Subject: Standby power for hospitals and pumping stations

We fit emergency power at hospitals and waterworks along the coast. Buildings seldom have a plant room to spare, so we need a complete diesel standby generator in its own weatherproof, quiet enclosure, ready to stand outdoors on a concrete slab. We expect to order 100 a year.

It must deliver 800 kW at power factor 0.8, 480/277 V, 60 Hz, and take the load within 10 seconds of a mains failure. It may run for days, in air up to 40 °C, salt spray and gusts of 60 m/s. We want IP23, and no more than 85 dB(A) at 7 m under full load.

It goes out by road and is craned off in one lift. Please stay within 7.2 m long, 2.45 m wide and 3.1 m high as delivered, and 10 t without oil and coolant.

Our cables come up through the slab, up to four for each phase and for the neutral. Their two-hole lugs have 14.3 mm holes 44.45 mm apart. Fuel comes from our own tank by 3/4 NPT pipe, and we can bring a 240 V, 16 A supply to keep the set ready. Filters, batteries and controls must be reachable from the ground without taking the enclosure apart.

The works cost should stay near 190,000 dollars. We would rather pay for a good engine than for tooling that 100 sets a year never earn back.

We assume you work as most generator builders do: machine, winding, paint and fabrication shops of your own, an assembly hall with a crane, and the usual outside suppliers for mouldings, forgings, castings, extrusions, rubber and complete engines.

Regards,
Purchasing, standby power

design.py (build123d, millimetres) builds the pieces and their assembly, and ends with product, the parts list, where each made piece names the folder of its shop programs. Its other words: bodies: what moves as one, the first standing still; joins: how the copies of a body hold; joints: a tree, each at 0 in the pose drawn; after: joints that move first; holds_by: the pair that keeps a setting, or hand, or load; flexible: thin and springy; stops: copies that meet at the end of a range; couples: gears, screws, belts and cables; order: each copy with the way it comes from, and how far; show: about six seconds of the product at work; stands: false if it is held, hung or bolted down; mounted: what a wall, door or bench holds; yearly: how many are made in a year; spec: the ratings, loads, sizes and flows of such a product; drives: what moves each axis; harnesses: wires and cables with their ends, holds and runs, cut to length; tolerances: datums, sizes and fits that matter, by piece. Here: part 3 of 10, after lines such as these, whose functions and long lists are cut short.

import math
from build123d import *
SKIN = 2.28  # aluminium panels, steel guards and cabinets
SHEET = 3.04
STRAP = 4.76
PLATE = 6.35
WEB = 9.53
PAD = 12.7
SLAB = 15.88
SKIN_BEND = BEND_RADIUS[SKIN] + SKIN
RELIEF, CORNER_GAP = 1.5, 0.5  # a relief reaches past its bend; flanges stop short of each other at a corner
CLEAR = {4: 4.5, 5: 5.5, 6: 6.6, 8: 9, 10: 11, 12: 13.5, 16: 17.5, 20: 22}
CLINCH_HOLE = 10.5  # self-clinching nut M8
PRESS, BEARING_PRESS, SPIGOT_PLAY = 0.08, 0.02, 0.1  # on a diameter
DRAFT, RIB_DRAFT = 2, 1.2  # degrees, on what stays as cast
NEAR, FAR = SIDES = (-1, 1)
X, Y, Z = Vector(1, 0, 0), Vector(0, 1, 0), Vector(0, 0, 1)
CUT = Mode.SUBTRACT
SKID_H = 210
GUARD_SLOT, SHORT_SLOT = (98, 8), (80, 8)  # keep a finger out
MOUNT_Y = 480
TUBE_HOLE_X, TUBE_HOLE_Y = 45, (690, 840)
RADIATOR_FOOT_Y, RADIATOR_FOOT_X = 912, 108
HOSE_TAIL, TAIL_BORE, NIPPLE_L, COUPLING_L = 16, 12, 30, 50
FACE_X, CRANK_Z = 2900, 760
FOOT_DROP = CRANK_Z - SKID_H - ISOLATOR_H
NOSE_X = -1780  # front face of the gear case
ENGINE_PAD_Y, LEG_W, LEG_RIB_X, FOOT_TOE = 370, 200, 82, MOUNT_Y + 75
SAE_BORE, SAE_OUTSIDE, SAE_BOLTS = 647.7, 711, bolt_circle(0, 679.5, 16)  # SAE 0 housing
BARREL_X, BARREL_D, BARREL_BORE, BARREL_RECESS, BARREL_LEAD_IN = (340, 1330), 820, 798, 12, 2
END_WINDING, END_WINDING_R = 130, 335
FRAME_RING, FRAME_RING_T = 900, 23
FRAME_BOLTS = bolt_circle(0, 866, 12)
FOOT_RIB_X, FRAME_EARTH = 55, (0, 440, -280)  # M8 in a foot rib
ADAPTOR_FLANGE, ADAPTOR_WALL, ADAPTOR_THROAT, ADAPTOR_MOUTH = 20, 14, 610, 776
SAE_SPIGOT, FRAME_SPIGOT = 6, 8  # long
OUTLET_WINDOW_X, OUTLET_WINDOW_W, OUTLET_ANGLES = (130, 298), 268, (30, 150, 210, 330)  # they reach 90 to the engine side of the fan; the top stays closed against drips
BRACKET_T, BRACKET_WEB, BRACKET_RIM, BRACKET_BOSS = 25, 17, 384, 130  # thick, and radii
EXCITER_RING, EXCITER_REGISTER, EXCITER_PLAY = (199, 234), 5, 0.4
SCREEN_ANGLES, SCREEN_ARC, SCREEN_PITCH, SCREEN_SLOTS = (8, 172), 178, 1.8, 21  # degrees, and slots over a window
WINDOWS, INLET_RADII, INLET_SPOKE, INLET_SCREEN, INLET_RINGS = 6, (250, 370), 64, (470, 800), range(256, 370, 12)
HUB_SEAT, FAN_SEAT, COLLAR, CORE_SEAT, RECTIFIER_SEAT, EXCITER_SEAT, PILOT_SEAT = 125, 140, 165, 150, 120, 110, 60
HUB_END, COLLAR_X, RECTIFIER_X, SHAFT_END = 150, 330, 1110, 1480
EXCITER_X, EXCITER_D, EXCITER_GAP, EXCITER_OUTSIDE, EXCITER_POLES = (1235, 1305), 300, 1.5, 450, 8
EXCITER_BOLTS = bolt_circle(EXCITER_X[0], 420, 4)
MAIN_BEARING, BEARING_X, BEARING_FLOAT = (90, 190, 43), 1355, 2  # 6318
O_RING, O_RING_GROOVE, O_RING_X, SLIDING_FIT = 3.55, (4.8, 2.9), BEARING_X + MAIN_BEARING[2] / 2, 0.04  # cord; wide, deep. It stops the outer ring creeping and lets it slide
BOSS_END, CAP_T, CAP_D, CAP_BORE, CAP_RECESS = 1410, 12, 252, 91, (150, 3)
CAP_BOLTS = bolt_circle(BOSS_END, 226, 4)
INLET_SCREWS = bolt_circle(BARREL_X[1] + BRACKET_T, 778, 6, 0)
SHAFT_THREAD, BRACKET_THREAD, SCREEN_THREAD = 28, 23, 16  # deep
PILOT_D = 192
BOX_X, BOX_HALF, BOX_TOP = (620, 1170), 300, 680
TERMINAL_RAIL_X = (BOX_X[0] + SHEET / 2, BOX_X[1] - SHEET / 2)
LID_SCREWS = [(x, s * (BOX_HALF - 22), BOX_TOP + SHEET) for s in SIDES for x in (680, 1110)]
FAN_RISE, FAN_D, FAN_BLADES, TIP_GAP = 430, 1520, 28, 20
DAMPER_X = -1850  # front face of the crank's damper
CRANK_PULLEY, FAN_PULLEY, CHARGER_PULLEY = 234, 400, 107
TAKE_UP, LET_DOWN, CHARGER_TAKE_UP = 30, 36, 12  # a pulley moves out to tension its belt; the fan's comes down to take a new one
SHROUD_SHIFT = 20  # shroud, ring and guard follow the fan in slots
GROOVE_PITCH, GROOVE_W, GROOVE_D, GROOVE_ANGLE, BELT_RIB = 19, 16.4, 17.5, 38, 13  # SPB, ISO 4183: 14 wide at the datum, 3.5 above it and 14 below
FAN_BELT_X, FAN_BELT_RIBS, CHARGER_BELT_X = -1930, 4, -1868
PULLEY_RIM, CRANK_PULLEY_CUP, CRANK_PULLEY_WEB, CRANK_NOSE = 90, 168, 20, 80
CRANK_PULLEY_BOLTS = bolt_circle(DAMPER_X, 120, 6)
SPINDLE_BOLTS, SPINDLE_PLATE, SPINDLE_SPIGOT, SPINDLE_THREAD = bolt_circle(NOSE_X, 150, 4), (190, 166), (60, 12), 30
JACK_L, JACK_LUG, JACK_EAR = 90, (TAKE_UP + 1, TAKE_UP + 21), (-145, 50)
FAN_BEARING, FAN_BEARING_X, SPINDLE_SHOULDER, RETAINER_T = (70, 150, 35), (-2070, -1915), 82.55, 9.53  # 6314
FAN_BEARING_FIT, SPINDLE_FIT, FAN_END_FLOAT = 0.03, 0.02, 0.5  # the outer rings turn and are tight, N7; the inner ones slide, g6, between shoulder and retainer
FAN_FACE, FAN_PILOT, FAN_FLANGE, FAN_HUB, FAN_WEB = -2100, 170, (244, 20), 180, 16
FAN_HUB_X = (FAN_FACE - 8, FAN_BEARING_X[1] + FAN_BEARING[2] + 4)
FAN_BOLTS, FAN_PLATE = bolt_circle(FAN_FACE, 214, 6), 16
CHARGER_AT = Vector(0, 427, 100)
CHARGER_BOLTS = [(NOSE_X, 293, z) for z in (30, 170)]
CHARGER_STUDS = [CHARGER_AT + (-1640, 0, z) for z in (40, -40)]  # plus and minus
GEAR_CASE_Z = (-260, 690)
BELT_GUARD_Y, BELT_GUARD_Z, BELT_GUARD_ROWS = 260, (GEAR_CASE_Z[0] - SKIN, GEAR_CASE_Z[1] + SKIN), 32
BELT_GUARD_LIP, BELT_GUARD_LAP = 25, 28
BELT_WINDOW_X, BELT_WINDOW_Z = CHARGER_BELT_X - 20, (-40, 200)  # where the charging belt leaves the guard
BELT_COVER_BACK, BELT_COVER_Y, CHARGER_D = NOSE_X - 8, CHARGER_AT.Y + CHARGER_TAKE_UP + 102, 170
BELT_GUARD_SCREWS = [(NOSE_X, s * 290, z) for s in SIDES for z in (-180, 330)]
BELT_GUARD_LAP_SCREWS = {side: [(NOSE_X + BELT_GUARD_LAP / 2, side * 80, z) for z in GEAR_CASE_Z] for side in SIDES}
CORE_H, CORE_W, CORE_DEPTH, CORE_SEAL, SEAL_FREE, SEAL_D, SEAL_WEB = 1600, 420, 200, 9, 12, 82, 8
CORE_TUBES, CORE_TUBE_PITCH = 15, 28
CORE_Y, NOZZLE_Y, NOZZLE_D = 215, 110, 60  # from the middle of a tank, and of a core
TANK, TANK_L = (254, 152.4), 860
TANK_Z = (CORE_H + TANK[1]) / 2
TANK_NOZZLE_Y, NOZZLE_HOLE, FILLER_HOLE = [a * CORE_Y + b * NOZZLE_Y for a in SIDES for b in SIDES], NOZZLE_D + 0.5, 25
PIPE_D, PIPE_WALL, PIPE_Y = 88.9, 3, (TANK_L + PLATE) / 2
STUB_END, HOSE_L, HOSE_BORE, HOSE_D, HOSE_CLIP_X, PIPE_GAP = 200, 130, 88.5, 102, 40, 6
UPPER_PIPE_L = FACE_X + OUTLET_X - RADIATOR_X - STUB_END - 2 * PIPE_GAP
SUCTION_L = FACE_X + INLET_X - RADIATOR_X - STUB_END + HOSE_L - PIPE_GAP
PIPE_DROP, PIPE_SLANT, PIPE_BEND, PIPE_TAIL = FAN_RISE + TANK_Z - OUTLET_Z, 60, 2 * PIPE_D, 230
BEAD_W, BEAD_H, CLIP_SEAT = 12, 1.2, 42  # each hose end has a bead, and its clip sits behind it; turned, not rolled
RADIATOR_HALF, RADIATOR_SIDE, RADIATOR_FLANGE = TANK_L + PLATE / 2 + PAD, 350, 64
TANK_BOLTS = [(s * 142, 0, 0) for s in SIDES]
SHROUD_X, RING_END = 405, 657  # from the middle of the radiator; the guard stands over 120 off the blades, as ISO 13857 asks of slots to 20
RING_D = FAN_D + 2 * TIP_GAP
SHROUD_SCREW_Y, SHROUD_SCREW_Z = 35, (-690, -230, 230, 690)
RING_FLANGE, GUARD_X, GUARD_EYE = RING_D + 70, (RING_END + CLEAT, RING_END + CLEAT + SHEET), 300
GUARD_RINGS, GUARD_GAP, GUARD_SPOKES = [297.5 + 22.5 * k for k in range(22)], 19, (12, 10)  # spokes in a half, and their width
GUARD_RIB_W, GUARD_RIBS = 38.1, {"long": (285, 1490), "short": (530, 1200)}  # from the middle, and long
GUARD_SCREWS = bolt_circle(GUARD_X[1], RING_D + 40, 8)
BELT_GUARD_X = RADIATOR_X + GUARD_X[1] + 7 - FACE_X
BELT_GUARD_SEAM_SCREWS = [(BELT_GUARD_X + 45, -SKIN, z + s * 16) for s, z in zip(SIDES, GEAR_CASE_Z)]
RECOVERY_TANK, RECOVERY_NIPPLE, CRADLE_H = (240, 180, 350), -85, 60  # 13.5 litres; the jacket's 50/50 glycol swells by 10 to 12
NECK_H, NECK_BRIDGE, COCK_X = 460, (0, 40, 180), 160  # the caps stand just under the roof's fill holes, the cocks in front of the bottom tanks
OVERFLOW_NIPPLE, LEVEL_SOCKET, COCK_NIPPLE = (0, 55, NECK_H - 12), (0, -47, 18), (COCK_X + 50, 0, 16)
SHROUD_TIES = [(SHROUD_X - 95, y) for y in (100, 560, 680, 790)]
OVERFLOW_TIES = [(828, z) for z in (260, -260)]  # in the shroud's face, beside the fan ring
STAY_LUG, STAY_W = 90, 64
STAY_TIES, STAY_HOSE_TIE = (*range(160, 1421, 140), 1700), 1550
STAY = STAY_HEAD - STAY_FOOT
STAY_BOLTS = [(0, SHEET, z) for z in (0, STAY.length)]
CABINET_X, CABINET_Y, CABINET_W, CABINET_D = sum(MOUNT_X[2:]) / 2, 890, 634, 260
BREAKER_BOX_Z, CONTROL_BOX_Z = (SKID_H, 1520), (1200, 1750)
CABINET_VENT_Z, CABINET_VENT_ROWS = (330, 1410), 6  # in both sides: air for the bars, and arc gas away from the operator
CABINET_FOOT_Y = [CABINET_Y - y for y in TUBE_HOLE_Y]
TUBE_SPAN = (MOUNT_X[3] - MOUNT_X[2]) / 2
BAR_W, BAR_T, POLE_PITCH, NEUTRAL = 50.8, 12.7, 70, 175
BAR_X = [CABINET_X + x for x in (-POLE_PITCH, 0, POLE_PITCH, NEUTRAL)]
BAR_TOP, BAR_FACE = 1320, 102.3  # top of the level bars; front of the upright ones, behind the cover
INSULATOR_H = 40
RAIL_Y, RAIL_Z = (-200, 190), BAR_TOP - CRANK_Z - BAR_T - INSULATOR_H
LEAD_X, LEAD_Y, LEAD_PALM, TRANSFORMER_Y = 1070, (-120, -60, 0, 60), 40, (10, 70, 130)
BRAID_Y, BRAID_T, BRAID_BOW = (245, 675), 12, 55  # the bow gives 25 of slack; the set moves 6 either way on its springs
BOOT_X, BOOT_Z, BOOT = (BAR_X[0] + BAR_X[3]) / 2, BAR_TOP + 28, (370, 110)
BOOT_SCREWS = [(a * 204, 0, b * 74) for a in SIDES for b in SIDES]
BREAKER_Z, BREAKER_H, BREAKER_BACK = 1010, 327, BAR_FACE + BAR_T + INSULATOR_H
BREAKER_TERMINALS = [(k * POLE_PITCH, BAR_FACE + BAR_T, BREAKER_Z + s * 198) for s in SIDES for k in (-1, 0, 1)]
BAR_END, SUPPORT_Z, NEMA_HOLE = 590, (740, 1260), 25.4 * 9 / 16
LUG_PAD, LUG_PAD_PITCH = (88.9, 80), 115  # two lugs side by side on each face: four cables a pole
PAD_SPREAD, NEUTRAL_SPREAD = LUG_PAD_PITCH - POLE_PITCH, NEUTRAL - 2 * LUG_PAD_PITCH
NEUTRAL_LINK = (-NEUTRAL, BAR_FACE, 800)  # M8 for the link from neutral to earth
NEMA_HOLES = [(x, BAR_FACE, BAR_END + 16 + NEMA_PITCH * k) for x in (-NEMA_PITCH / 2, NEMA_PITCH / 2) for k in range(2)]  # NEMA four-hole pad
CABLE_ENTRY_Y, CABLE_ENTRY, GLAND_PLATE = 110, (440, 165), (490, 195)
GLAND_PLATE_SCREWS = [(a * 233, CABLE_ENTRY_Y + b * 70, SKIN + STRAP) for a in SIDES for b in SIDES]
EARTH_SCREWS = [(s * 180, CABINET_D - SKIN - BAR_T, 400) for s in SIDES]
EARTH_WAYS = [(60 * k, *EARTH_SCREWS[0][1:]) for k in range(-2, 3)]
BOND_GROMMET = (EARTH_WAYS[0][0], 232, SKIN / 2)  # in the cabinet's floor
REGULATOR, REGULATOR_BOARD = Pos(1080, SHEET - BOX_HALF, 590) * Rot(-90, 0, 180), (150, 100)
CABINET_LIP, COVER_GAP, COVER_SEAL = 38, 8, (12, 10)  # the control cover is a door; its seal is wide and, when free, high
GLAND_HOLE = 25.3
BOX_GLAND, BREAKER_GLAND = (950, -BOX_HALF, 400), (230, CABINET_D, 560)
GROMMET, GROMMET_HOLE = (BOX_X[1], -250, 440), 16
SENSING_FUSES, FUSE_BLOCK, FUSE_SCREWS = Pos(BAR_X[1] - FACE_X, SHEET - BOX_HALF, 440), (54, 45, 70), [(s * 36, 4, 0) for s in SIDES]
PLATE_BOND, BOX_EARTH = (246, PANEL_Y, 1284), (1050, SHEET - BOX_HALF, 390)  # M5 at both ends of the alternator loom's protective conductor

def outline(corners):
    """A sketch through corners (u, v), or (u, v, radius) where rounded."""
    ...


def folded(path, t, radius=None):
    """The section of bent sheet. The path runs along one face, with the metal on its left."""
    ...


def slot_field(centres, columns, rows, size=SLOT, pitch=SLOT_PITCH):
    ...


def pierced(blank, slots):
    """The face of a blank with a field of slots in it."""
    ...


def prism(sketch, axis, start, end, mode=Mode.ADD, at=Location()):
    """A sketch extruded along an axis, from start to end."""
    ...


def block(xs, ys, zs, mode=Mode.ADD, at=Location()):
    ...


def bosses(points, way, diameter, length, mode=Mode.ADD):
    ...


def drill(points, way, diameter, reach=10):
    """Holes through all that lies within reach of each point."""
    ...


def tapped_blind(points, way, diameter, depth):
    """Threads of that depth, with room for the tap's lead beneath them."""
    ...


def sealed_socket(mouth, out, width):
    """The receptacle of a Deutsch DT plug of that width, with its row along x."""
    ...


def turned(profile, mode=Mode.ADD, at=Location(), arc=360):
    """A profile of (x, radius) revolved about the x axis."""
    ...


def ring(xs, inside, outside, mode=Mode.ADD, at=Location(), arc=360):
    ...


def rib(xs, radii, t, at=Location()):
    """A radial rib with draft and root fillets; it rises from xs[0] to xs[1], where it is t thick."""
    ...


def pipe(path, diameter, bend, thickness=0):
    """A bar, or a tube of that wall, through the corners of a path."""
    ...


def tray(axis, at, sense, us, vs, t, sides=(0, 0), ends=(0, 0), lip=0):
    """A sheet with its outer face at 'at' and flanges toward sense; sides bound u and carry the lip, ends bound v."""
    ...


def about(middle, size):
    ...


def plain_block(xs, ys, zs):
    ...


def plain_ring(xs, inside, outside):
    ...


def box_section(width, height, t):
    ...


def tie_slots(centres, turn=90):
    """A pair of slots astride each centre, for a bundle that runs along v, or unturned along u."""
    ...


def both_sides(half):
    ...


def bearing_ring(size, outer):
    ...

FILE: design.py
def make_alternator_foot():
    with BuildPart() as foot:
        block(about(0, 150), (240, FOOT_TOE), (-FOOT_DROP, PAD - FOOT_DROP))
        drill([(0, MOUNT_Y, -FOOT_DROP)], Z, CLEAR[20], 20)
    return foot.part


def make_alternator_foot_rib():
    z = PAD - FOOT_DROP
    with BuildPart() as rib:
        prism(outline([(250, z), (MOUNT_Y + 65, z), (MOUNT_Y + 65, z + 25), (425, -80), (250, -80)]), "X", *about(0, WEB))
        drill([(0, 0, 0)], X, BARREL_D)
        drill([FRAME_EARTH], X, 8)
    return rib.part


def screen_screws(radius):
    return [(Vector(sum(OUTLET_WINDOW_X) / 2, radius, 0).rotate(Axis.X, a), Y.rotate(Axis.X, a)) for a in SCREEN_ANGLES]


def adaptor_bore():
    end, r = BARREL_X[0], BARREL_D / 2 - ADAPTOR_WALL
    return [(end + FRAME_SPIGOT, ADAPTOR_MOUTH / 2), (end - 30, r, 20), (116, r, 10), (91, ADAPTOR_THROAT / 2, 20), (-SAE_SPIGOT, ADAPTOR_THROAT / 2)]


def outlet_windows(reach, mode=CUT):
    with BuildSketch(Plane.XY.offset(BARREL_D / 2 - 50)) as window:
        with Locations((sum(OUTLET_WINDOW_X) / 2, 0)):
            RectangleRounded(OUTLET_WINDOW_X[1] - OUTLET_WINDOW_X[0] + 4, OUTLET_WINDOW_W + 4, 14)
    opening = extrude(window.sketch, 50 + reach, taper=DRAFT, mode=Mode.PRIVATE)
    add([Rot(angle - 90, 0, 0) * opening for angle in OUTLET_ANGLES], mode=mode)


def adaptor_casting():
    r, end, neck = BARREL_D / 2, BARREL_X[0], ADAPTOR_THROAT / 2 + ADAPTOR_WALL
    front, rear = (SAE_BORE - SPIGOT_PLAY) / 2, (BARREL_BORE - SPIGOT_PLAY) / 2
    turned([(-SAE_SPIGOT, front - 1), (1 - SAE_SPIGOT, front), (0, front), (0, SAE_OUTSIDE / 2), (ADAPTOR_FLANGE, SAE_OUTSIDE / 2), (ADAPTOR_FLANGE, neck, 3), (80, neck, 10), (105, r, 20),
            (end - ADAPTOR_FLANGE, r, 4), (end - ADAPTOR_FLANGE, FRAME_RING / 2), (end, FRAME_RING / 2), (end, rear), (end + FRAME_SPIGOT - 1, rear), (end + FRAME_SPIGOT, rear - 1), *adaptor_bore()])


def make_adaptor():  # SAE 0 spigot; the windows let the air out, and a hand and torque wrench in to the disc bolts
    with BuildPart() as adaptor:
        adaptor_casting()
        outlet_windows(5)
        bosses(SAE_BOLTS, X, CLEAR[12], ADAPTOR_FLANGE, CUT)
        bosses([p + X * BARREL_X[0] for p in FRAME_BOLTS], -X, CLEAR[12], ADAPTOR_FLANGE, CUT)
        for p, way in screen_screws(BARREL_D / 2):
            drill([p, p.rotate(Axis.X, 180)], way, 8, 20)
    return adaptor.part


def make_outlet_screen():
    slots = slot_field([(sum(OUTLET_WINDOW_X) / 2, 0)], 2, 1, SHORT_SLOT, (OUTLET_WINDOW_X[1] - OUTLET_WINDOW_X[0] - SHORT_SLOT[0], 0))
    cutters = [Solid.extrude(Plane.XZ.offset(5 - BARREL_D / 2) * face, Y * 10) for face in slots.faces()]
    with BuildPart() as screen:
        ring((OUTLET_WINDOW_X[0] - 10, OUTLET_WINDOW_X[1] + 10), BARREL_D, BARREL_D + 2 * SKIN, at=Rot(90 - SCREEN_ARC / 2, 0, 0), arc=SCREEN_ARC)
        add([Rot(angle + SCREEN_PITCH * (k - SCREEN_SLOTS // 2), 0, 0) * cutter for angle in OUTLET_ANGLES[:2] for k in range(SCREEN_SLOTS) for cutter in cutters], mode=CUT)
        for p, way in screen_screws(BARREL_D / 2):
            drill([p], way, CLEAR[8])
    return screen.part


def end_bracket_casting():
    x, seat, spigot, register = BARREL_X[1], (MAIN_BEARING[1] + SLIDING_FIT) / 2, (BARREL_BORE - SPIGOT_PLAY) / 2, (EXCITER_OUTSIDE + EXCITER_PLAY) / 2
    back, nose, lip = x + BRACKET_T, x - FRAME_SPIGOT, EXCITER_X[1] - EXCITER_REGISTER
    web = back - BRACKET_WEB
    for k in range(WINDOWS):
        rib((back, BOSS_END - 10), (BRACKET_BOSS - 5, 228), 10, Rot(360 * k / WINDOWS, 0, 0))
    turned([(web, 0), (web, 228), (back + 6, 226), (BOSS_END - 12, BRACKET_BOSS), (BOSS_END - 12, 0)], Mode.INTERSECT)
    turned([(web + 2, seat), (web, seat + 1), (web, EXCITER_RING[0] - 2, 5), (EXCITER_X[1], EXCITER_RING[0]), (EXCITER_X[1], register), (lip + 1, register), (lip, register + 1), (lip, EXCITER_RING[1]),
            (web, EXCITER_RING[1] + 2, 5), (web, BRACKET_RIM - 2, 5), (nose, BRACKET_RIM), (nose, spigot - 1), (nose + 1, spigot), (x, spigot), (x, FRAME_RING / 2), (back, FRAME_RING / 2),
            (back, BRACKET_BOSS + 2, 8), (BOSS_END, BRACKET_BOSS), (BOSS_END, seat)])
    for k in range(WINDOWS):
        rib((web, nose + 2), (EXCITER_RING[1] - 5, BRACKET_RIM + 4), 12, Rot(360 * k / WINDOWS, 0, 0))


def air_inlets():
    with BuildSketch(Plane((BARREL_X[1] + BRACKET_T + 10, 0, 0), Y, -X)) as windows:
        Circle(INLET_RADII[1])
        Circle(INLET_RADII[0], mode=CUT)
        with PolarLocations(0, WINDOWS // 2):
            Rectangle(FRAME_RING, INLET_SPOKE, mode=CUT)
        fillet(windows.vertices(), 15)
    for window in windows.sketch.faces():
        extrude(window, BRACKET_T + 10, taper=DRAFT, mode=CUT)


def o_ring_groove():
    (front, rear), seat = about(O_RING_X, O_RING_GROOVE[0]), MAIN_BEARING[1] / 2
    return [(front, seat - 1), (rear, seat - 1), (rear, seat + O_RING_GROOVE[1]), (front, seat + O_RING_GROOVE[1])]


def make_bearing_o_ring():  # drawn free
    with BuildPart() as seal:
        Torus((MAIN_BEARING[1] + O_RING_GROOVE[1]) / 2, O_RING / 2, rotation=(0, 90, 0))
    return seal.part


def make_end_bracket():
    with BuildPart() as bracket:
        end_bracket_casting()
        air_inlets()
        turned(o_ring_groove(), CUT)
        drill([p + X * BARREL_X[1] for p in FRAME_BOLTS], X, CLEAR[12], 30)
        tapped_blind([p + X * (EXCITER_X[1] - EXCITER_X[0]) for p in EXCITER_BOLTS], X, 10, BRACKET_THREAD)
        tapped_blind(CAP_BOLTS, -X, 10, BRACKET_THREAD)
        tapped_blind(INLET_SCREWS, -X, 8, SCREEN_THREAD)
    return bracket.part


def arc_slots(radii, width, spokes, spoke_w, arc=360):
    """Rings of slots between straight spokes, the first of which lies on the u axis."""
    faces = []
    for r in radii:
        gap = math.degrees(math.asin((spoke_w + width) / 2 / r))
        with BuildSketch() as slot:
            SlotArc(Edge.make_circle(r, start_angle=gap, end_angle=arc / spokes - gap), width)
        faces += [Rot(0, 0, arc * k / spokes) * slot.face() for k in range(spokes)]
    return Sketch(faces)


def make_inlet_screen():
    xs = (BARREL_X[1] + BRACKET_T, BARREL_X[1] + BRACKET_T + SKIN)
    with BuildSketch() as blank:
        Circle(INLET_SCREEN[1] / 2)
        Circle(INLET_SCREEN[0] / 2, mode=CUT)
        with Locations(*[(p.Y, p.Z) for p in INLET_SCREWS]):
            Circle(CLEAR[8] / 2, mode=CUT)
    with BuildPart() as screen:
        prism(pierced(blank.face(), arc_slots(INLET_RINGS, GUARD_SLOT[1], 3 * WINDOWS, 20)), "X", *xs)
    return screen.part


def make_bearing_cap():  # its recess centres the pilot exciter
    nose, seat, back = BEARING_X + MAIN_BEARING[2] + BEARING_FLOAT, (MAIN_BEARING[1] - SPIGOT_PLAY) / 2, BOSS_END + CAP_T
    recess, floor = CAP_RECESS[0] / 2 + 0.03, back - CAP_RECESS[1]
    with BuildPart() as cap:
        turned([(BOSS_END, CAP_BORE / 2), (BOSS_END, seat - 11, 2), (nose, seat - 11), (nose, seat - 1), (nose + 1, seat), (BOSS_END, seat), (BOSS_END, CAP_D / 2), (back - 1, CAP_D / 2), (back, CAP_D / 2 - 1),
                (back, recess), (floor, recess), (floor, CAP_BORE / 2)])
        drill(CAP_BOLTS, X, CLEAR[10], 15)
    return cap.part


def make_pilot_exciter_stator():
    x = BOSS_END + CAP_T
    with BuildPart() as stator:
        turned([(x - 2, 66), (x - 2, CAP_RECESS[0] / 2), (x, CAP_RECESS[0] / 2), (x, CAP_D / 2), (x + 8, CAP_D / 2), (x + 8, PILOT_D / 2), (SHAFT_END + 35, PILOT_D / 2, 12), (SHAFT_END + 35, 0), (SHAFT_END + 30, 0), (SHAFT_END + 30, 66)])
        drill(CAP_BOLTS, X, CLEAR[10], 25)
    return stator.part


def make_pilot_exciter_rotor():
    with BuildPart() as rotor:
        turned([(SHAFT_END - 45, PILOT_SEAT / 2), (SHAFT_END - 45, 65), (SHAFT_END + 10, 65), (SHAFT_END + 10, CLEAR[12] / 2), (SHAFT_END, CLEAR[12] / 2), (SHAFT_END, PILOT_SEAT / 2)])
    return rotor.part


def make_terminal_box_end():
    half = BOX_HALF - SHEET
    with BuildPart() as end:
        prism(both_sides([(half, 295), (half, BOX_TOP - 8), (half - 5, BOX_TOP - SHEET), (BOX_HALF - 41, BOX_TOP - SHEET), (BOX_HALF - 41, BOX_TOP)]), "X", *about(0, SHEET))
        drill([(0, 0, 0)], X, BARREL_D)
    return end.part


def make_terminal_box_end_drilled():
    with BuildPart() as end:
        add(make_terminal_box_end())
        drill([(0, *GROMMET[1:])], X, GROMMET_HOLE)
    return end.part


def grommet(hole, bore, t):
    with BuildPart() as piece:
        ring(about(0, t + 6), bore, hole + 6)
        ring(about(0, t), hole, hole + 6, CUT)
    return piece.part


def make_grommet():
    return grommet(GROMMET_HOLE, 8, SHEET)


def make_bond_grommet():
    return grommet(GLAND_HOLE, 16, SKIN)


def make_sensing_fuse_block():
    width, depth, height = FUSE_BLOCK
    with BuildPart() as fuses:
        block(about(0, width), (0, depth), about(0, height))
        block(about(0, width + 34), (0, FUSE_SCREWS[0][1]), about(0, 20))
        bosses([(k * width / 3, depth, 0) for k in (-1, 0, 1)], Y, 14, 4)
        drill(FUSE_SCREWS, Y, CLEAR[5])
    return fuses.part


def terminal_box_side():
    prism(folded([(BOX_HALF, 285), (BOX_HALF, BOX_TOP), (BOX_HALF - 40, BOX_TOP)], SHEET), "X", BOX_X[0] - 8, BOX_X[1] + 8)
    drill(LID_SCREWS, Z, CLINCH_HOLE)


def make_terminal_box_side_far():
    with BuildPart() as side:
        terminal_box_side()
        boot_window(Pos(BOOT_X - FACE_X, BOX_HALF, BOOT_Z - CRANK_Z))
    return side.part


def make_terminal_box_side_near():
    with BuildPart() as side:
        terminal_box_side()
        mirror(about=Plane.XZ, mode=Mode.REPLACE)
        drill([(REGULATOR * Pos(p)).position for p in board_holes(REGULATOR_BOARD)], Y, 4)
        drill([BOX_EARTH] + [(SENSING_FUSES * Pos(p)).position for p in FUSE_SCREWS], Y, 5)
        drill([BOX_GLAND], Y, GLAND_HOLE)
    return side.part


def make_terminal_box_lid():
    with BuildPart() as lid:
        tray("Z", BOX_TOP + SHEET, -1, (BOX_X[0] - 15, BOX_X[1] + 15), about(0, 2 * BOX_HALF), SHEET, (25, 25))
        drill(LID_SCREWS, Z, CLEAR[8])
    return lid.part


def make_terminal_rail():
    with BuildPart() as piece:
        block(TERMINAL_RAIL_X, about(0, BAR_W), (-PAD, 0))
        drill([(x - FACE_X, 0, 0) for x in BAR_X], Z, 8, 15)
    return piece.part


# ======================================================================== Fan drive and radiator

def vee_ribs(middle, count, radius, depth):
    """Corners of a row of vee grooves or ribs along a rim, toward +x."""
    foot = GROOVE_W / 2 - depth * math.tan(math.radians(GROOVE_ANGLE / 2))
    places = [middle + (k - (count - 1) / 2) * GROOVE_PITCH for k in range(count)]
    return [corner for x in places for corner in ((x - GROOVE_W / 2, radius), (x - foot, radius - depth), (x + foot, radius - depth), (x + GROOVE_W / 2, radius))]


def belt(x, ribs, driven, distance):
    """A banded vee belt from the crank pulley to one that stands above it."""
    def section(r):
        corners = vee_ribs(x, ribs, r, BELT_RIB)
        return corners + [(corners[-1][0], r + 3), (corners[0][0], r + 3)]

    lean = math.degrees(math.asin((CRANK_PULLEY - driven) / 2 / distance))
    with BuildPart() as loop:
        turned(section(CRANK_PULLEY / 2), at=Rot(180 - lean, 0, 0), arc=180 + 2 * lean)
        for angle, tilt in ((lean, lean), (180 - lean, -lean)):
            extrude(Rot(angle, 0, 0) * outline(section(CRANK_PULLEY / 2)), amount=distance * math.cos(math.radians(lean)), dir=Z.rotate(Axis.X, tilt))
        turned(section(driven / 2), at=Pos(0, 0, distance) * Rot(lean, 0, 0), arc=180 - 2 * lean)
    return loop.part


def make_fan_belt():
    return belt(FAN_BELT_X, FAN_BELT_RIBS, FAN_PULLEY, FAN_RISE)


def make_charging_belt():
    return belt(CHARGER_BELT_X, 1, CHARGER_PULLEY, CHARGER_AT.length)


def make_crank_pulley():
    r, front, web, bore = CRANK_PULLEY / 2, FAN_BELT_X - PULLEY_RIM / 2, DAMPER_X - CRANK_PULLEY_WEB, CRANK_NOSE / 2 + 0.03
    with BuildPart() as pulley:
        turned([(front, CRANK_PULLEY_CUP / 2), (front, r - 1), (front + 1, r), *vee_ribs(FAN_BELT_X, FAN_BELT_RIBS, r, GROOVE_D), *vee_ribs(CHARGER_BELT_X, 1, r, GROOVE_D), (DAMPER_X - 1, r), (DAMPER_X, r - 1),
                (DAMPER_X, bore + 1), (DAMPER_X - 1, bore), (web, bore), (web, CRANK_PULLEY_CUP / 2, 5)])
        drill(CRANK_PULLEY_BOLTS, X, CLEAR[12], CRANK_PULLEY_WEB)
    return pulley.part


def make_fan_spindle():  # relieved between its two seats; welded from behind, in the recess that its spigot leaves in the plate
    r, tip, shoulder = (FAN_BEARING[0] - SPINDLE_FIT) / 2, FAN_BEARING_X[0] - FAN_END_FLOAT, FAN_BEARING_X[1] + FAN_BEARING[2]
    plate, spigot, relief = NOSE_X - SLAB, SPINDLE_SPIGOT[0] / 2 - 0.1, (FAN_BEARING_X[0] + FAN_BEARING[2] + 10, FAN_BEARING_X[1] - 10)
    end = plate + SPINDLE_SPIGOT[1]
    with BuildPart() as spindle:
        turned([(end, 0), (end, spigot - 2), (end - 2, spigot), (plate, spigot), (plate, SPINDLE_SHOULDER / 2), (shoulder, SPINDLE_SHOULDER / 2), (shoulder, r),
                (relief[1], r), (relief[1] - 2, r - 0.5), (relief[0] + 2, r - 0.5), (relief[0], r), (tip + 2, r), (tip, r - 1), (tip, 0)])
        tapped_blind([(tip, 0, 0)], X, 16, SPINDLE_THREAD)
    return spindle.part


def make_spindle_plate():  # slotted, to tension the belt
    half, low, high, (tip, top) = SPINDLE_PLATE[0] / 2, -SPINDLE_PLATE[1] / 2 - TAKE_UP, SPINDLE_PLATE[1] / 2 + LET_DOWN, JACK_EAR
    blank = outline([(-half, low, 15), (half, low, 15), (half, high, 15), (-half, high, 15), (tip, top, 15), (tip, 0, 8), (-half, 0, 8)])
    with BuildPart() as plate:
        with BuildSketch(Plane.YZ.offset(NOSE_X)):
            add(blank)
            Circle(SPINDLE_SPIGOT[0] / 2, mode=CUT)
            with Locations(*[(p.Y, p.Z + (LET_DOWN - TAKE_UP) / 2) for p in SPINDLE_BOLTS]):
                SlotCenterToCenter(LET_DOWN + TAKE_UP, CLEAR[16], rotation=90, mode=CUT)
        extrude(amount=-SLAB)
    return plate.part


def make_fan_bearing_retainer():
    return plain_ring((-RETAINER_T, 0), CLEAR[16], SPINDLE_SHOULDER)


def make_fan_bearing_inner():
    return bearing_ring(FAN_BEARING, False)

def make_fan_bearing_outer():
    return bearing_ring(FAN_BEARING, True)


def fan_pulley_casting():  # one piece with the hub
    r, seat, hub, pilot = FAN_PULLEY / 2, (FAN_BEARING[1] - FAN_BEARING_FIT) / 2, FAN_HUB / 2, (FAN_PILOT - SPIGOT_PLAY) / 2
    rim, web, (front, rear) = about(FAN_BELT_X, PULLEY_RIM), about(FAN_BELT_X, FAN_WEB), FAN_HUB_X
    inner, back = (FAN_BEARING_X[0] + FAN_BEARING[2], FAN_BEARING_X[1]), FAN_FACE + FAN_FLANGE[1]
    turned([(front + 2, seat), (front, seat + 1), (front, pilot - 1), (front + 1, pilot), (FAN_FACE, pilot), (FAN_FACE, FAN_FLANGE[0] / 2), (back, FAN_FLANGE[0] / 2), (back, hub, 5),
            (web[0], hub, 8), (web[0], r - 26, 8), (rim[0], r - 24), (rim[0], r), *vee_ribs(FAN_BELT_X, FAN_BELT_RIBS, r, GROOVE_D), (rim[1], r), (rim[1], r - 24),
            (web[1], r - 26, 8), (web[1], hub + 2, 8), (rear, hub), (rear, seat + 1), (rear - 2, seat), (inner[1], seat), (inner[1], seat - 7), (inner[0], seat - 7), (inner[0], seat)])


def make_fan_pulley():
    with BuildPart() as pulley:
        fan_pulley_casting()
        drill(FAN_BOLTS, X, CLEAR[12], FAN_FLANGE[1])
    return pulley.part


def make_fan():  # unbolted from the engine side, it rests in its ring while a belt is changed
    middle = FAN_FACE - 50
    with BuildPart() as fan:
        turned([(FAN_FACE, FAN_PILOT / 2), (FAN_FACE, 290), (FAN_FACE - 100, 290), (FAN_FACE - 100, 265), (FAN_FACE - FAN_PLATE, 265), (FAN_FACE - FAN_PLATE, FAN_PILOT / 2)])
        drill(FAN_BOLTS, X, 12, FAN_PLATE)
        sections = [Plane.XY.offset(r) * Rot(0, 0, pitch - 90) * outline([(-chord / 2, 0), (0, -3), (chord / 2, 0), (0, 7)]) for r, chord, pitch in ((275, 70, 50), (FAN_D / 2 - 2, 120, 28))]
        blade = Pos(middle, 0, 0) * loft(sections, mode=Mode.PRIVATE)
        add([Rot(360 * k / FAN_BLADES, 0, 0) * blade for k in range(FAN_BLADES)])
    return fan.part


def make_charging_alternator():  # with its bracket, slotted to tension the belt
    with BuildPart() as case:
        turned([(DAMPER_X, 0), (DAMPER_X, CHARGER_D / 2, 12), (-1640, CHARGER_D / 2, 20), (-1640, 0)], at=Pos(CHARGER_AT))
        block((NOSE_X - 20, NOSE_X), (262, CHARGER_AT.Y), about(CHARGER_AT.Z, 180))
        bosses(CHARGER_STUDS, X, 8, 20)
        drill([CHARGER_AT + X * DAMPER_X], X, 22, 150)
        prism(slot_field([p[1:] for p in CHARGER_BOLTS], 1, 1, (CLEAR[12] + 2 * CHARGER_TAKE_UP, CLEAR[12])), "X", NOSE_X - 20, NOSE_X, CUT)
    return case.part


def make_charging_alternator_pulley():
    r, xs = CHARGER_PULLEY / 2, about(CHARGER_BELT_X, 26)
    with BuildPart() as pulley:
        turned([(xs[0], 0), (xs[0], r), *vee_ribs(CHARGER_BELT_X, 1, r, GROOVE_D), (xs[1], r), (xs[1], 10.95), (DAMPER_X + 149.9, 10.95), (DAMPER_X + 149.9, 0)])
    return pulley.part


def belt_guard():  # roof and floor lap over the gear case, and turn out in a flange where the halves meet
    rear, leg = NOSE_X - SKIN_BEND - RELIEF, BELT_GUARD_Y - SKIN_BEND - RELIEF
    tray("Y", BELT_GUARD_Y, -1, (BELT_GUARD_X, rear), BELT_GUARD_Z, SKIN, (BELT_GUARD_LIP, 0), (leg, leg))
    prism(folded([(NOSE_X - 20, BELT_GUARD_Y - SKIN), (NOSE_X, BELT_GUARD_Y - SKIN), (NOSE_X, 310)], SKIN), "Z", GEAR_CASE_Z[0] + 30, 400)
    for s, z in zip(SIDES, GEAR_CASE_Z):
        block((NOSE_X - 20, NOSE_X + BELT_GUARD_LAP), (SKIN_BEND + RELIEF, BELT_GUARD_Y - 20), (z, z + s * SKIN))
        prism(folded([(0, z + s * BELT_GUARD_LIP), (0, z), (20, z)][::s], SKIN), "X", BELT_GUARD_X + SKIN + CORNER_GAP, rear)
    drill(BELT_GUARD_SCREWS, X, CLEAR[8])
    drill(BELT_GUARD_LAP_SCREWS[FAR], Z, CLEAR[8])
    prism(slot_field([(BELT_GUARD_X + 55, sum(BELT_GUARD_Z) / 2)], 1, BELT_GUARD_ROWS, SHORT_SLOT), "Y", BELT_GUARD_Y - SKIN, BELT_GUARD_Y, CUT)


def make_belt_guard_far():
    with BuildPart() as guard:
        belt_guard()
        block((BELT_WINDOW_X, NOSE_X), (BELT_GUARD_Y - 5, 320), BELT_WINDOW_Z, CUT)
        drill(BELT_GUARD_SEAM_SCREWS, Y, 5)
    return guard.part


def make_charging_belt_cover():
    front, (low, high) = BELT_WINDOW_X - 5, BELT_WINDOW_Z
    depth = BELT_COVER_BACK - front
    with BuildPart() as cover:
        tray("X", front, 1, (BELT_GUARD_Y, BELT_COVER_Y), (low - 5, high + 5), SKIN, (0, depth), (depth, depth))
    return cover.part


def make_charging_cover_back():  # closes the cover up to the gear case, round the charging alternator and its bracket
    low, high = BELT_WINDOW_Z
    xs = (BELT_COVER_BACK, BELT_COVER_BACK + SKIN)
    with BuildPart() as back:
        block(xs, (BELT_GUARD_Y + 55, BELT_COVER_Y), (low - 5, high + 5))
        block(xs, (0, CHARGER_AT.Y + CHARGER_TAKE_UP + 1), about(CHARGER_AT.Z, 186), CUT)
        drill([CHARGER_AT + (BELT_COVER_BACK, CHARGER_TAKE_UP - 1, 0)], X, CHARGER_D + 3)
    return back.part


def make_belt_guard_near():
    with BuildPart() as guard:
        belt_guard()
        mirror(about=Plane.XZ, mode=Mode.REPLACE)
        drill(BELT_GUARD_SEAM_SCREWS, Y, CLEAR[5])
    return guard.part


def make_radiator_core():
    top, tubes = CORE_H / 2 - CORE_SEAL, [(0, CORE_TUBE_PITCH * (k - CORE_TUBES // 2)) for k in range(CORE_TUBES)]
    with BuildPart() as core:
        with BuildSketch():
            with Locations(*tubes):
                Rectangle(CORE_DEPTH - 12, 14)
        extrude(amount=top - 30, both=True)
        for s in SIDES:
            block(about(0, CORE_DEPTH), about(0, CORE_W), (s * (top - 30), s * top))
            bosses([(0, y, s * top) for y in about(0, 2 * NOZZLE_Y)], Z * s, NOZZLE_D, CORE_SEAL + 12)
            block(about(0, CORE_DEPTH - 8), about(0, CORE_W - 8), (s * (top - 26), s * (top - 4)), CUT)
            drill([(0, y, s * top) for y in about(0, 2 * NOZZLE_Y)], Z, NOZZLE_D - 6, CORE_SEAL + 13)
        with BuildSketch():
            with Locations(*tubes):
                Rectangle(CORE_DEPTH - 18, 8)
        extrude(amount=top - 20, both=True, mode=CUT)
    return core.part


def make_core_gasket():  # a ring for each nozzle, on one web; drawn free, the tanks squeeze it by a quarter
    with BuildPart() as gasket:
        with BuildSketch():
            Rectangle(SEAL_WEB, 2 * (PIPE_Y + TANK_NOZZLE_Y[-1]))
            with Locations(*[(0, s * PIPE_Y + y) for s in SIDES for y in TANK_NOZZLE_Y]):
                Circle(SEAL_D / 2)
                Circle(NOZZLE_HOLE / 2, mode=CUT)
        extrude(amount=SEAL_FREE / 2, both=True)
    return gasket.part


def make_radiator_tank():  # as a top tank; turned over it is a bottom tank
    with BuildPart() as tank:
        prism(box_section(*TANK, STRAP), "Y", *about(0, TANK_L))
        drill([(0, y, -TANK[1] / 2) for y in TANK_NOZZLE_Y], Z, NOZZLE_HOLE)
        drill([(TANK[0] / 2, 0, 0)], X, PIPE_D - 2 * PIPE_WALL)
        drill([(0, 0, TANK[1] / 2)], Z, FILLER_HOLE)
    return tank.part


def make_tank_divider():
    return plain_block(about(0, TANK[0] + 12), about(0, PLATE), about(0, TANK[1]))


def make_tank_end():
    with BuildPart() as end:
        block(about(0, RADIATOR_SIDE - 24), (-PAD, 0), about(0, TANK[1]))
        drill(TANK_BOLTS, Y, 16, 15)
    return end.part


def clip_seat():
    """The waist behind a bead: distances from the tube's end, and radii."""
    r, end = PIPE_D / 2, BEAD_W + CLIP_SEAT
    return [(BEAD_W, r), (BEAD_W + 2, r - BEAD_H), (end - 2, r - BEAD_H), (end, r)]


def hose_bead(end):
    turned([*clip_seat(), (BEAD_W + CLIP_SEAT / 2, PIPE_D)], CUT, end)


def make_tank_stub():
    with BuildPart() as stub:
        ring((TANK[0] / 2, STUB_END), PIPE_D - 2 * PIPE_WALL, PIPE_D)
        hose_bead(Pos(STUB_END, 0, 0) * Rot(0, 0, 180))
    return stub.part


def make_filler_neck():  # a standpipe with cap and overflow nipple, and the level probe with its socket
    with BuildPart() as neck:
        turned([(0, 0), (0, 27), (NECK_H, 27), (NECK_H, 36), (NECK_H + 12, 36, 4), (NECK_H + 12, 0)], at=Rot(0, -90, 0))
        bosses([OVERFLOW_NIPPLE], -Y, 9, 40)
        sealed_socket(LEVEL_SOCKET, -Y, 11)
        pipe([Vector(NECK_BRIDGE) + (0, y, z) for y, z in ((-16, -25), (0, -25), (0, 25), (-16, 25))], 6, 6)  # for the hose's tie
        bosses([(0, 0, 0)], Z, 48, NECK_H, CUT)
        bosses([OVERFLOW_NIPPLE], -Y, 6, 40, CUT)
        pipe([(0, -26, LEVEL_SOCKET[2]), (0, -8, LEVEL_SOCKET[2]), (0, -8, -58)], 4, 6)
    return neck.part


def make_drain_cock():
    with BuildPart() as cock:
        bosses([(0, 0, 0)], Z, 38, 26)
        bosses([COCK_NIPPLE], -X, HOSE_TAIL, COCK_NIPPLE[0] - 10)
        block(about(COCK_X, 30), about(0, 28), (4, 26))
        block((COCK_X - 6, COCK_X + 6), (14, 60), (13, 19))  # handle
        bosses([COCK_NIPPLE], -X, TAIL_BORE, NIPPLE_L, CUT)
        drill([(0, 0, 0)], Z, 20, 15)
    return cock.part


def make_radiator_side():
    foot = SKID_H - CRANK_Z - FAN_RISE
    with BuildPart() as side:
        tray("Y", 0, 1, about(0, RADIATOR_SIDE), (foot, TANK_Z + 80), STRAP, (RADIATOR_FLANGE, RADIATOR_FLANGE), (RADIATOR_FLANGE, 0))
        drill([(x, y, z + s * TANK_Z) for s in SIDES for x, y, z in TANK_BOLTS], Y, CLEAR[16])
        drill([(s * RADIATOR_FOOT_X, RADIATOR_FOOT_Y - RADIATOR_HALF, foot) for s in SIDES], Z, CLEAR[12])
        drill([(s * RADIATOR_SIDE / 2, SHROUD_SCREW_Y, z) for s in SIDES for z in SHROUD_SCREW_Z], X, 8)
        drill([(0, 0, TANK_Z - 160)], Y, 40)  # for a lifting hook
    return side.part


def make_fan_shroud():  # the far half; turned over it is the near one
    to_side, to_tank = SHROUD_X - RADIATOR_SIDE / 2, SHROUD_X - TANK[0] / 2 - 8
    with BuildPart() as shroud:
        tray("X", SHROUD_X, -1, (0, RADIATOR_HALF), about(0, CORE_H), SKIN, (0, to_side), (to_tank, to_tank), -55)
        drill([(SHROUD_X, 0, 0)], X, RING_D)
        prism(tie_slots(SHROUD_TIES), "Z", *about(0, CORE_H), CUT)
        prism(tie_slots(OVERFLOW_TIES), "X", SHROUD_X - SKIN, SHROUD_X, CUT)
        with BuildSketch(Plane.YZ.offset(RADIATOR_SIDE / 2)):
            with Locations(*[(RADIATOR_HALF + SHROUD_SCREW_Y, z) for z in SHROUD_SCREW_Z]):
                SlotCenterToCenter(2 * SHROUD_SHIFT, CLEAR[8], rotation=90)
        extrude(amount=SKIN, mode=CUT)
    return shroud.part


def make_recovery_tank():  # a translucent bottle with a vented cap and a dip tube
    length, width, height = RECOVERY_TANK
    cap, nipple = [(40, 0, height)], [(RECOVERY_NIPPLE, 0, height)]
    with BuildPart() as bottle:
        with BuildSketch():
            RectangleRounded(length, width, 20)
        extrude(amount=height)
        fillet(bottle.edges().filter_by(Plane.XY), 8)
        with BuildSketch(Plane.XY.offset(4)):
            RectangleRounded(length - 8, width - 8, 16)
        extrude(amount=height - 8, mode=CUT)
        bosses(cap, Z, 60, 25)
        bosses([(RECOVERY_NIPPLE, 0, height + 25)], -Z, 9, height + 10)
        drill(nipple, Z, 6, height - 15)
        drill(cap, Z, 2, 25)
    return bottle.part


def make_recovery_tank_cradle():  # open toward the shroud
    length, width, _ = RECOVERY_TANK
    with BuildPart() as cradle:
        tray("Z", -SKIN, 1, (0, length + SKIN + 1), about(0, width + 2 * SKIN + 1), SKIN, (0, CRADLE_H), (CRADLE_H, CRADLE_H))
        drill([(length / 2, 0, 0)], Z, 20)  # drain
    return cradle.part


def make_stay_lug():
    with BuildPart() as lug:
        prism(both_sides([(STAY_LUG / 2, -25, 3), (STAY_LUG / 2, 25, 3)]), "Y", 0, SLAB)
        drill([(0, 0, 0)], Y, 10, 20)
    return lug.part


def make_radiator_stay():  # a channel, from its lower bolt along z
    with BuildPart() as stay:
        tray("Y", 0, 1, about(0, STAY_W), (-22, STAY.length + 22), SHEET, (28, 28))
        drill(STAY_BOLTS, Y, CLEAR[10])
        prism(tie_slots([(0, z) for z in (*STAY_TIES, STAY_HOSE_TIE)]), "Y", 0, SHEET, CUT)
    return stay.part


def make_fan_ring():
    return plain_ring((SHROUD_X, RING_END), RING_D, RING_D + 2 * SKIN)


def make_fan_ring_flange():  # a half
    with BuildPart() as half:
        ring((RING_END, GUARD_X[0]), RING_D, RING_FLANGE, at=Rot(0.1, 0, 0), arc=179.8)
        drill(GUARD_SCREWS[:4], X, 8, 15)
    return half.part


def make_fan_guard():  # a half
    with BuildSketch() as blank:
        Circle(RING_FLANGE / 2)
        Circle(GUARD_EYE / 2, mode=CUT)
        Rectangle(RING_FLANGE, RING_FLANGE, align=(Align.CENTER, Align.MAX), mode=CUT)
        with Locations(*[(p.Y, p.Z) for p in GUARD_SCREWS[:4]]):
            Circle(CLEAR[8] / 2, mode=CUT)
    with BuildPart() as guard:
        prism(pierced(blank.face(), arc_slots(GUARD_RINGS, GUARD_GAP, *GUARD_SPOKES, 180)), "X", *GUARD_X)
    return guard.part


def guard_rib(length):  # keeps a pushed guard off the blades
    return plain_block((0, GUARD_RIB_W), about(0, length), about(0, PLATE))


def make_long_guard_rib():
    return guard_rib(GUARD_RIBS["long"][1])


def make_short_guard_rib():
    return guard_rib(GUARD_RIBS["short"][1])


def make_upper_coolant_pipe():
    foot = UPPER_PIPE_L - PIPE_TAIL
    knee = foot - PIPE_DROP / math.tan(math.radians(PIPE_SLANT))
    with BuildPart() as piece:
        pipe([(0, 0, 0), (knee, 0, 0), (foot, 0, -PIPE_DROP), (UPPER_PIPE_L, 0, -PIPE_DROP)], PIPE_D, PIPE_BEND, PIPE_WALL)
        for end in (Location(), Pos(UPPER_PIPE_L, 0, -PIPE_DROP) * Rot(0, 0, 180)):
            hose_bead(end)
    return piece.part


def make_suction_hose():
    return plain_ring(about(0, SUCTION_L), HOSE_BORE, HOSE_D)


def make_coolant_hose():  # drawn free
    return plain_ring(about(0, HOSE_L), HOSE_BORE, HOSE_D)


def make_hose_clip():
    with BuildPart() as clip:
        ring(about(0, 19), HOSE_D, HOSE_D + 2)
        block(about(0, 14), about(0, 36), (HOSE_D / 2 + 0.3, HOSE_D / 2 + 12))
    return clip.part


def make_side_air_dam():
    return plain_block((-44, 0), about(0, 150), (-900, 950))


def make_tank_air_dam():  # notched for the divider
    with BuildPart() as dam:
        block((-103, 0), about(0, 2 * TANK_L), about(0, 50))
        block((-8, 0), about(0, 2 * PLATE), about(0, 50), CUT)
    return dam.part


# ======================================================================== Bars, cabinets and batteries

def stator_lead(k):
    x, y, top = BAR_X[k] - FACE_X, LEAD_Y[k], BAR_TOP - CRANK_Z - BAR_T
    with BuildPart() as lead:
        pipe([(LEAD_X, y, 290), (LEAD_X, y, 450), (x, y, 450), (x, y, top - 4)], 28, 40)
        block(about(x, 40), (y - 18, y + LEAD_PALM + 18), (top - 8, top))
        drill([(x, y + LEAD_PALM, top)], Z, 13)
        drill([(LEAD_X, 0, 0)], X, 2 * END_WINDING_R, 20)
    return lead.part


def make_lead_braid_u():
    return stator_lead(0)


def make_lead_braid_v():
    return stator_lead(1)


def make_lead_braid_w():
    return stator_lead(2)


def make_lead_braid_n():
    return stator_lead(3)


def make_terminal_bar():
    with BuildPart() as bar:
        block(about(0, BAR_W), (RAIL_Y[0] - 25, BRAID_Y[0] + 25), (-BAR_T, 0))
        drill([(0, y, 0) for y in RAIL_Y], Z, CLEAR[8], 15)
        drill([(0, y + LEAD_PALM, 0) for y in LEAD_Y] + [(0, BRAID_Y[0], 0)], Z, CLEAR[12], 15)
    return bar.part


def bent_bar(bottom):
    hole = CABINET_Y - BRAID_Y[1]
    prism(folded([(hole + 25, BAR_TOP), (BAR_FACE, BAR_TOP), (BAR_FACE, bottom)], BAR_T), "X", *about(0, BAR_W))
    drill([(0, hole, BAR_TOP)], Z, CLEAR[12], 15)


def make_line_bar():
    z = BREAKER_TERMINALS[-1][2]
    with BuildPart() as bar:
        bent_bar(z - 20)
        drill([(0, BAR_FACE, z)], Y, CLEAR[12], 15)
        drill([(0, BAR_FACE, SUPPORT_Z[1])], Y, CLEAR[8], 15)
    return bar.part


def lug_pad(spread):
    """The foot of an upright bar: below its support it widens to a pad that stands spread to one side."""
    neck, shoulder = SUPPORT_Z[0] - 10, BAR_END + LUG_PAD[1]
    edges = [[(s * BAR_W / 2, SUPPORT_Z[0]), (s * BAR_W / 2, neck), (spread + s * LUG_PAD[0] / 2, shoulder), (spread + s * LUG_PAD[0] / 2, BAR_END, 6)] for s in SIDES]
    prism(outline(edges[0] + edges[1][::-1]), "Y", BAR_FACE, BAR_FACE + BAR_T)
    drill([(spread + x, y, z) for x, y, z in NEMA_HOLES], Y, NEMA_HOLE, 15)


def make_neutral_bar():
    with BuildPart() as bar:
        bent_bar(SUPPORT_Z[0])
        lug_pad(NEUTRAL_SPREAD)
        drill([(0, BAR_FACE, z) for z in SUPPORT_Z], Y, CLEAR[8], 15)
        drill([(0, *NEUTRAL_LINK[1:])], Y, 8, 15)
    return bar.part


def load_bar(spread):
    z = BREAKER_TERMINALS[0][2]
    with BuildPart() as bar:
        block(about(0, BAR_W), (BAR_FACE, BAR_FACE + BAR_T), (SUPPORT_Z[0], z + 20))
        lug_pad(spread)
        drill([(0, BAR_FACE, z)], Y, CLEAR[12], 15)
        drill([(0, BAR_FACE, SUPPORT_Z[0])], Y, CLEAR[8], 15)
    return bar.part


def make_load_bar():
    return load_bar(0)


def make_outer_load_bar():  # turned over, it serves the other side
    return load_bar(PAD_SPREAD)


def make_earth_bar():
    _, y, z = EARTH_SCREWS[0]
    with BuildPart() as bar:
        block(about(0, 400), (y, y + BAR_T), about(z, BAR_W))
        drill(EARTH_SCREWS, Y, CLEAR[8], 15)
        drill(EARTH_WAYS, Y, 8, 15)
    return bar.part


def make_flexible_link():
    start, end = BRAID_Y
    with BuildPart() as link:
        prism(folded([(start - 25, 0), (start + 55, 0), (start + 155, BRAID_BOW), (end - 155, BRAID_BOW), (end - 55, 0), (end + 25, 0)], BRAID_T, 80), "X", *about(0, 50))
        drill([(0, y, 0) for y in BRAID_Y], Z, CLEAR[12], 15)
    return link.part


def make_bar_insulator():
    with BuildPart() as insulator:
        turned([(-10, 0), (-10, 4), (0, 4), (0, 20), (10, 20), (14, 15), (26, 15), (30, 20), (INSULATOR_H, 20), (INSULATOR_H, 4), (25, 4), (25, 0)], at=Rot(0, -90, 0))
    return insulator.part


def make_current_transformer():
    with BuildPart() as transformer:
        prism(both_sides([(42, -40, 10), (42, 30, 10)]), "Y", -15, 15)
        block(about(0, BAR_W + 1.2), (-15, 15), (-BAR_T - 0.6, 0), CUT)
        for s in SIDES:  # jaws of its clip
            block((s * BAR_W / 2, s * 30), (-5, 5), (-BAR_T, 0))
        block((-5, 5), (-5, 5), (-BAR_T - 2, -BAR_T))
    return transformer.part


def boot_window(at):
    block(about(0, BOOT[0]), (-5, 5), about(0, BOOT[1]), CUT, at)
    drill([(at * Pos(p)).position for p in BOOT_SCREWS], Y, 5)


def make_link_boot():
    ys = (BOX_HALF, CABINET_Y - CABINET_D)
    with BuildPart() as boot:
        block(about(0, BOOT[0] + 6), ys, about(0, BOOT[1] + 6))
        for y, s in zip(ys, (1, -1)):
            block(about(0, BOOT[0] + 66), (y, y + 3 * s), about(0, BOOT[1] + 66))
        block(about(0, BOOT[0]), ys, about(0, BOOT[1]), CUT)
        drill([(x, y, z) for x, _, z in BOOT_SCREWS for y in ys], Y, CLEAR[5])
    return boot.part


def cover_screws(zs):
    count = round((zs[1] - zs[0]) / 500) + 1
    return [(s * (CABINET_W / 2 - 22), -SKIN, zs[0] + 60 + (zs[1] - zs[0] - 120) * k / (count - 1)) for s in SIDES for k in range(count)]


def cabinet_shell(zs):
    tray("Y", CABINET_D, -1, about(0, CABINET_W), zs, SKIN, (CABINET_D, CABINET_D), lip=CABINET_LIP)


def cabinet_cap(sense):
    tray("Z", 0, sense, about(0, CABINET_W - 2 * SKIN), (SKIN, CABINET_D - SKIN), SKIN, (25, 25), (25, 25))


def breaker_box_feet():
    return [(s * (TUBE_SPAN - TUBE_HOLE_X), y, SKIN) for s in SIDES for y in CABINET_FOOT_Y]


def make_breaker_cabinet():
    with BuildPart() as shell:
        cabinet_shell(BREAKER_BOX_Z)
        drill(cover_screws(BREAKER_BOX_Z), Y, 5)
        boot_window(Pos(CABINET_X - BOOT_X, CABINET_D, BOOT_Z))
        drill(EARTH_SCREWS, Y, CLINCH_HOLE, 20)
        drill(EARTH_WAYS, Y, CLEAR[8], 20)
        drill([BREAKER_GLAND], Y, GLAND_HOLE)
        prism(slot_field([(CABINET_D / 2, z) for z in CABINET_VENT_Z], 1, CABINET_VENT_ROWS, GUARD_SLOT), "X", *about(0, CABINET_W), CUT)
    return shell.part


def make_cabinet_top():
    with BuildPart() as top:
        cabinet_cap(-1)
    return top.part


def make_breaker_cabinet_floor():  # the site's cables rise through its opening
    with BuildPart() as floor:
        cabinet_cap(1)
        block(about(0, CABLE_ENTRY[0]), about(CABLE_ENTRY_Y, CABLE_ENTRY[1]), (0, SKIN), CUT)
        drill(breaker_box_feet(), Z, CLEAR[10])
        drill(GLAND_PLATE_SCREWS, Z, 5)
        drill([BOND_GROMMET], Z, GLAND_HOLE)
    return floor.part


def make_gland_plate():  # drilled on site for the cables' glands; aluminium, so that single cores don't heat it
    with BuildPart() as plate:
        block(about(0, GLAND_PLATE[0]), about(CABLE_ENTRY_Y, GLAND_PLATE[1]), (SKIN, SKIN + STRAP))
        drill(GLAND_PLATE_SCREWS, Z, CLEAR[5])
    return plate.part


def make_breaker_cover():
    with BuildPart() as cover:
        tray("Y", -SKIN, 1, about(0, CABINET_W + 2 * SKIN + 2), BREAKER_BOX_Z, SKIN, (20, 20))
        drill(cover_screws(BREAKER_BOX_Z), Y, CLEAR[5])
        block(about(0, 124), (-SKIN, 0), about(BREAKER_Z, 144), CUT)
    return cover.part


def back_plate(brim, crown, face, zs, t):
    """A hat section on the back wall of a cabinet."""
    prism(hat_section(brim, crown, SKIN, CABINET_D - face, t), "Z", *zs, at=Pos(0, CABINET_D, 0) * Rot(0, 0, 180))
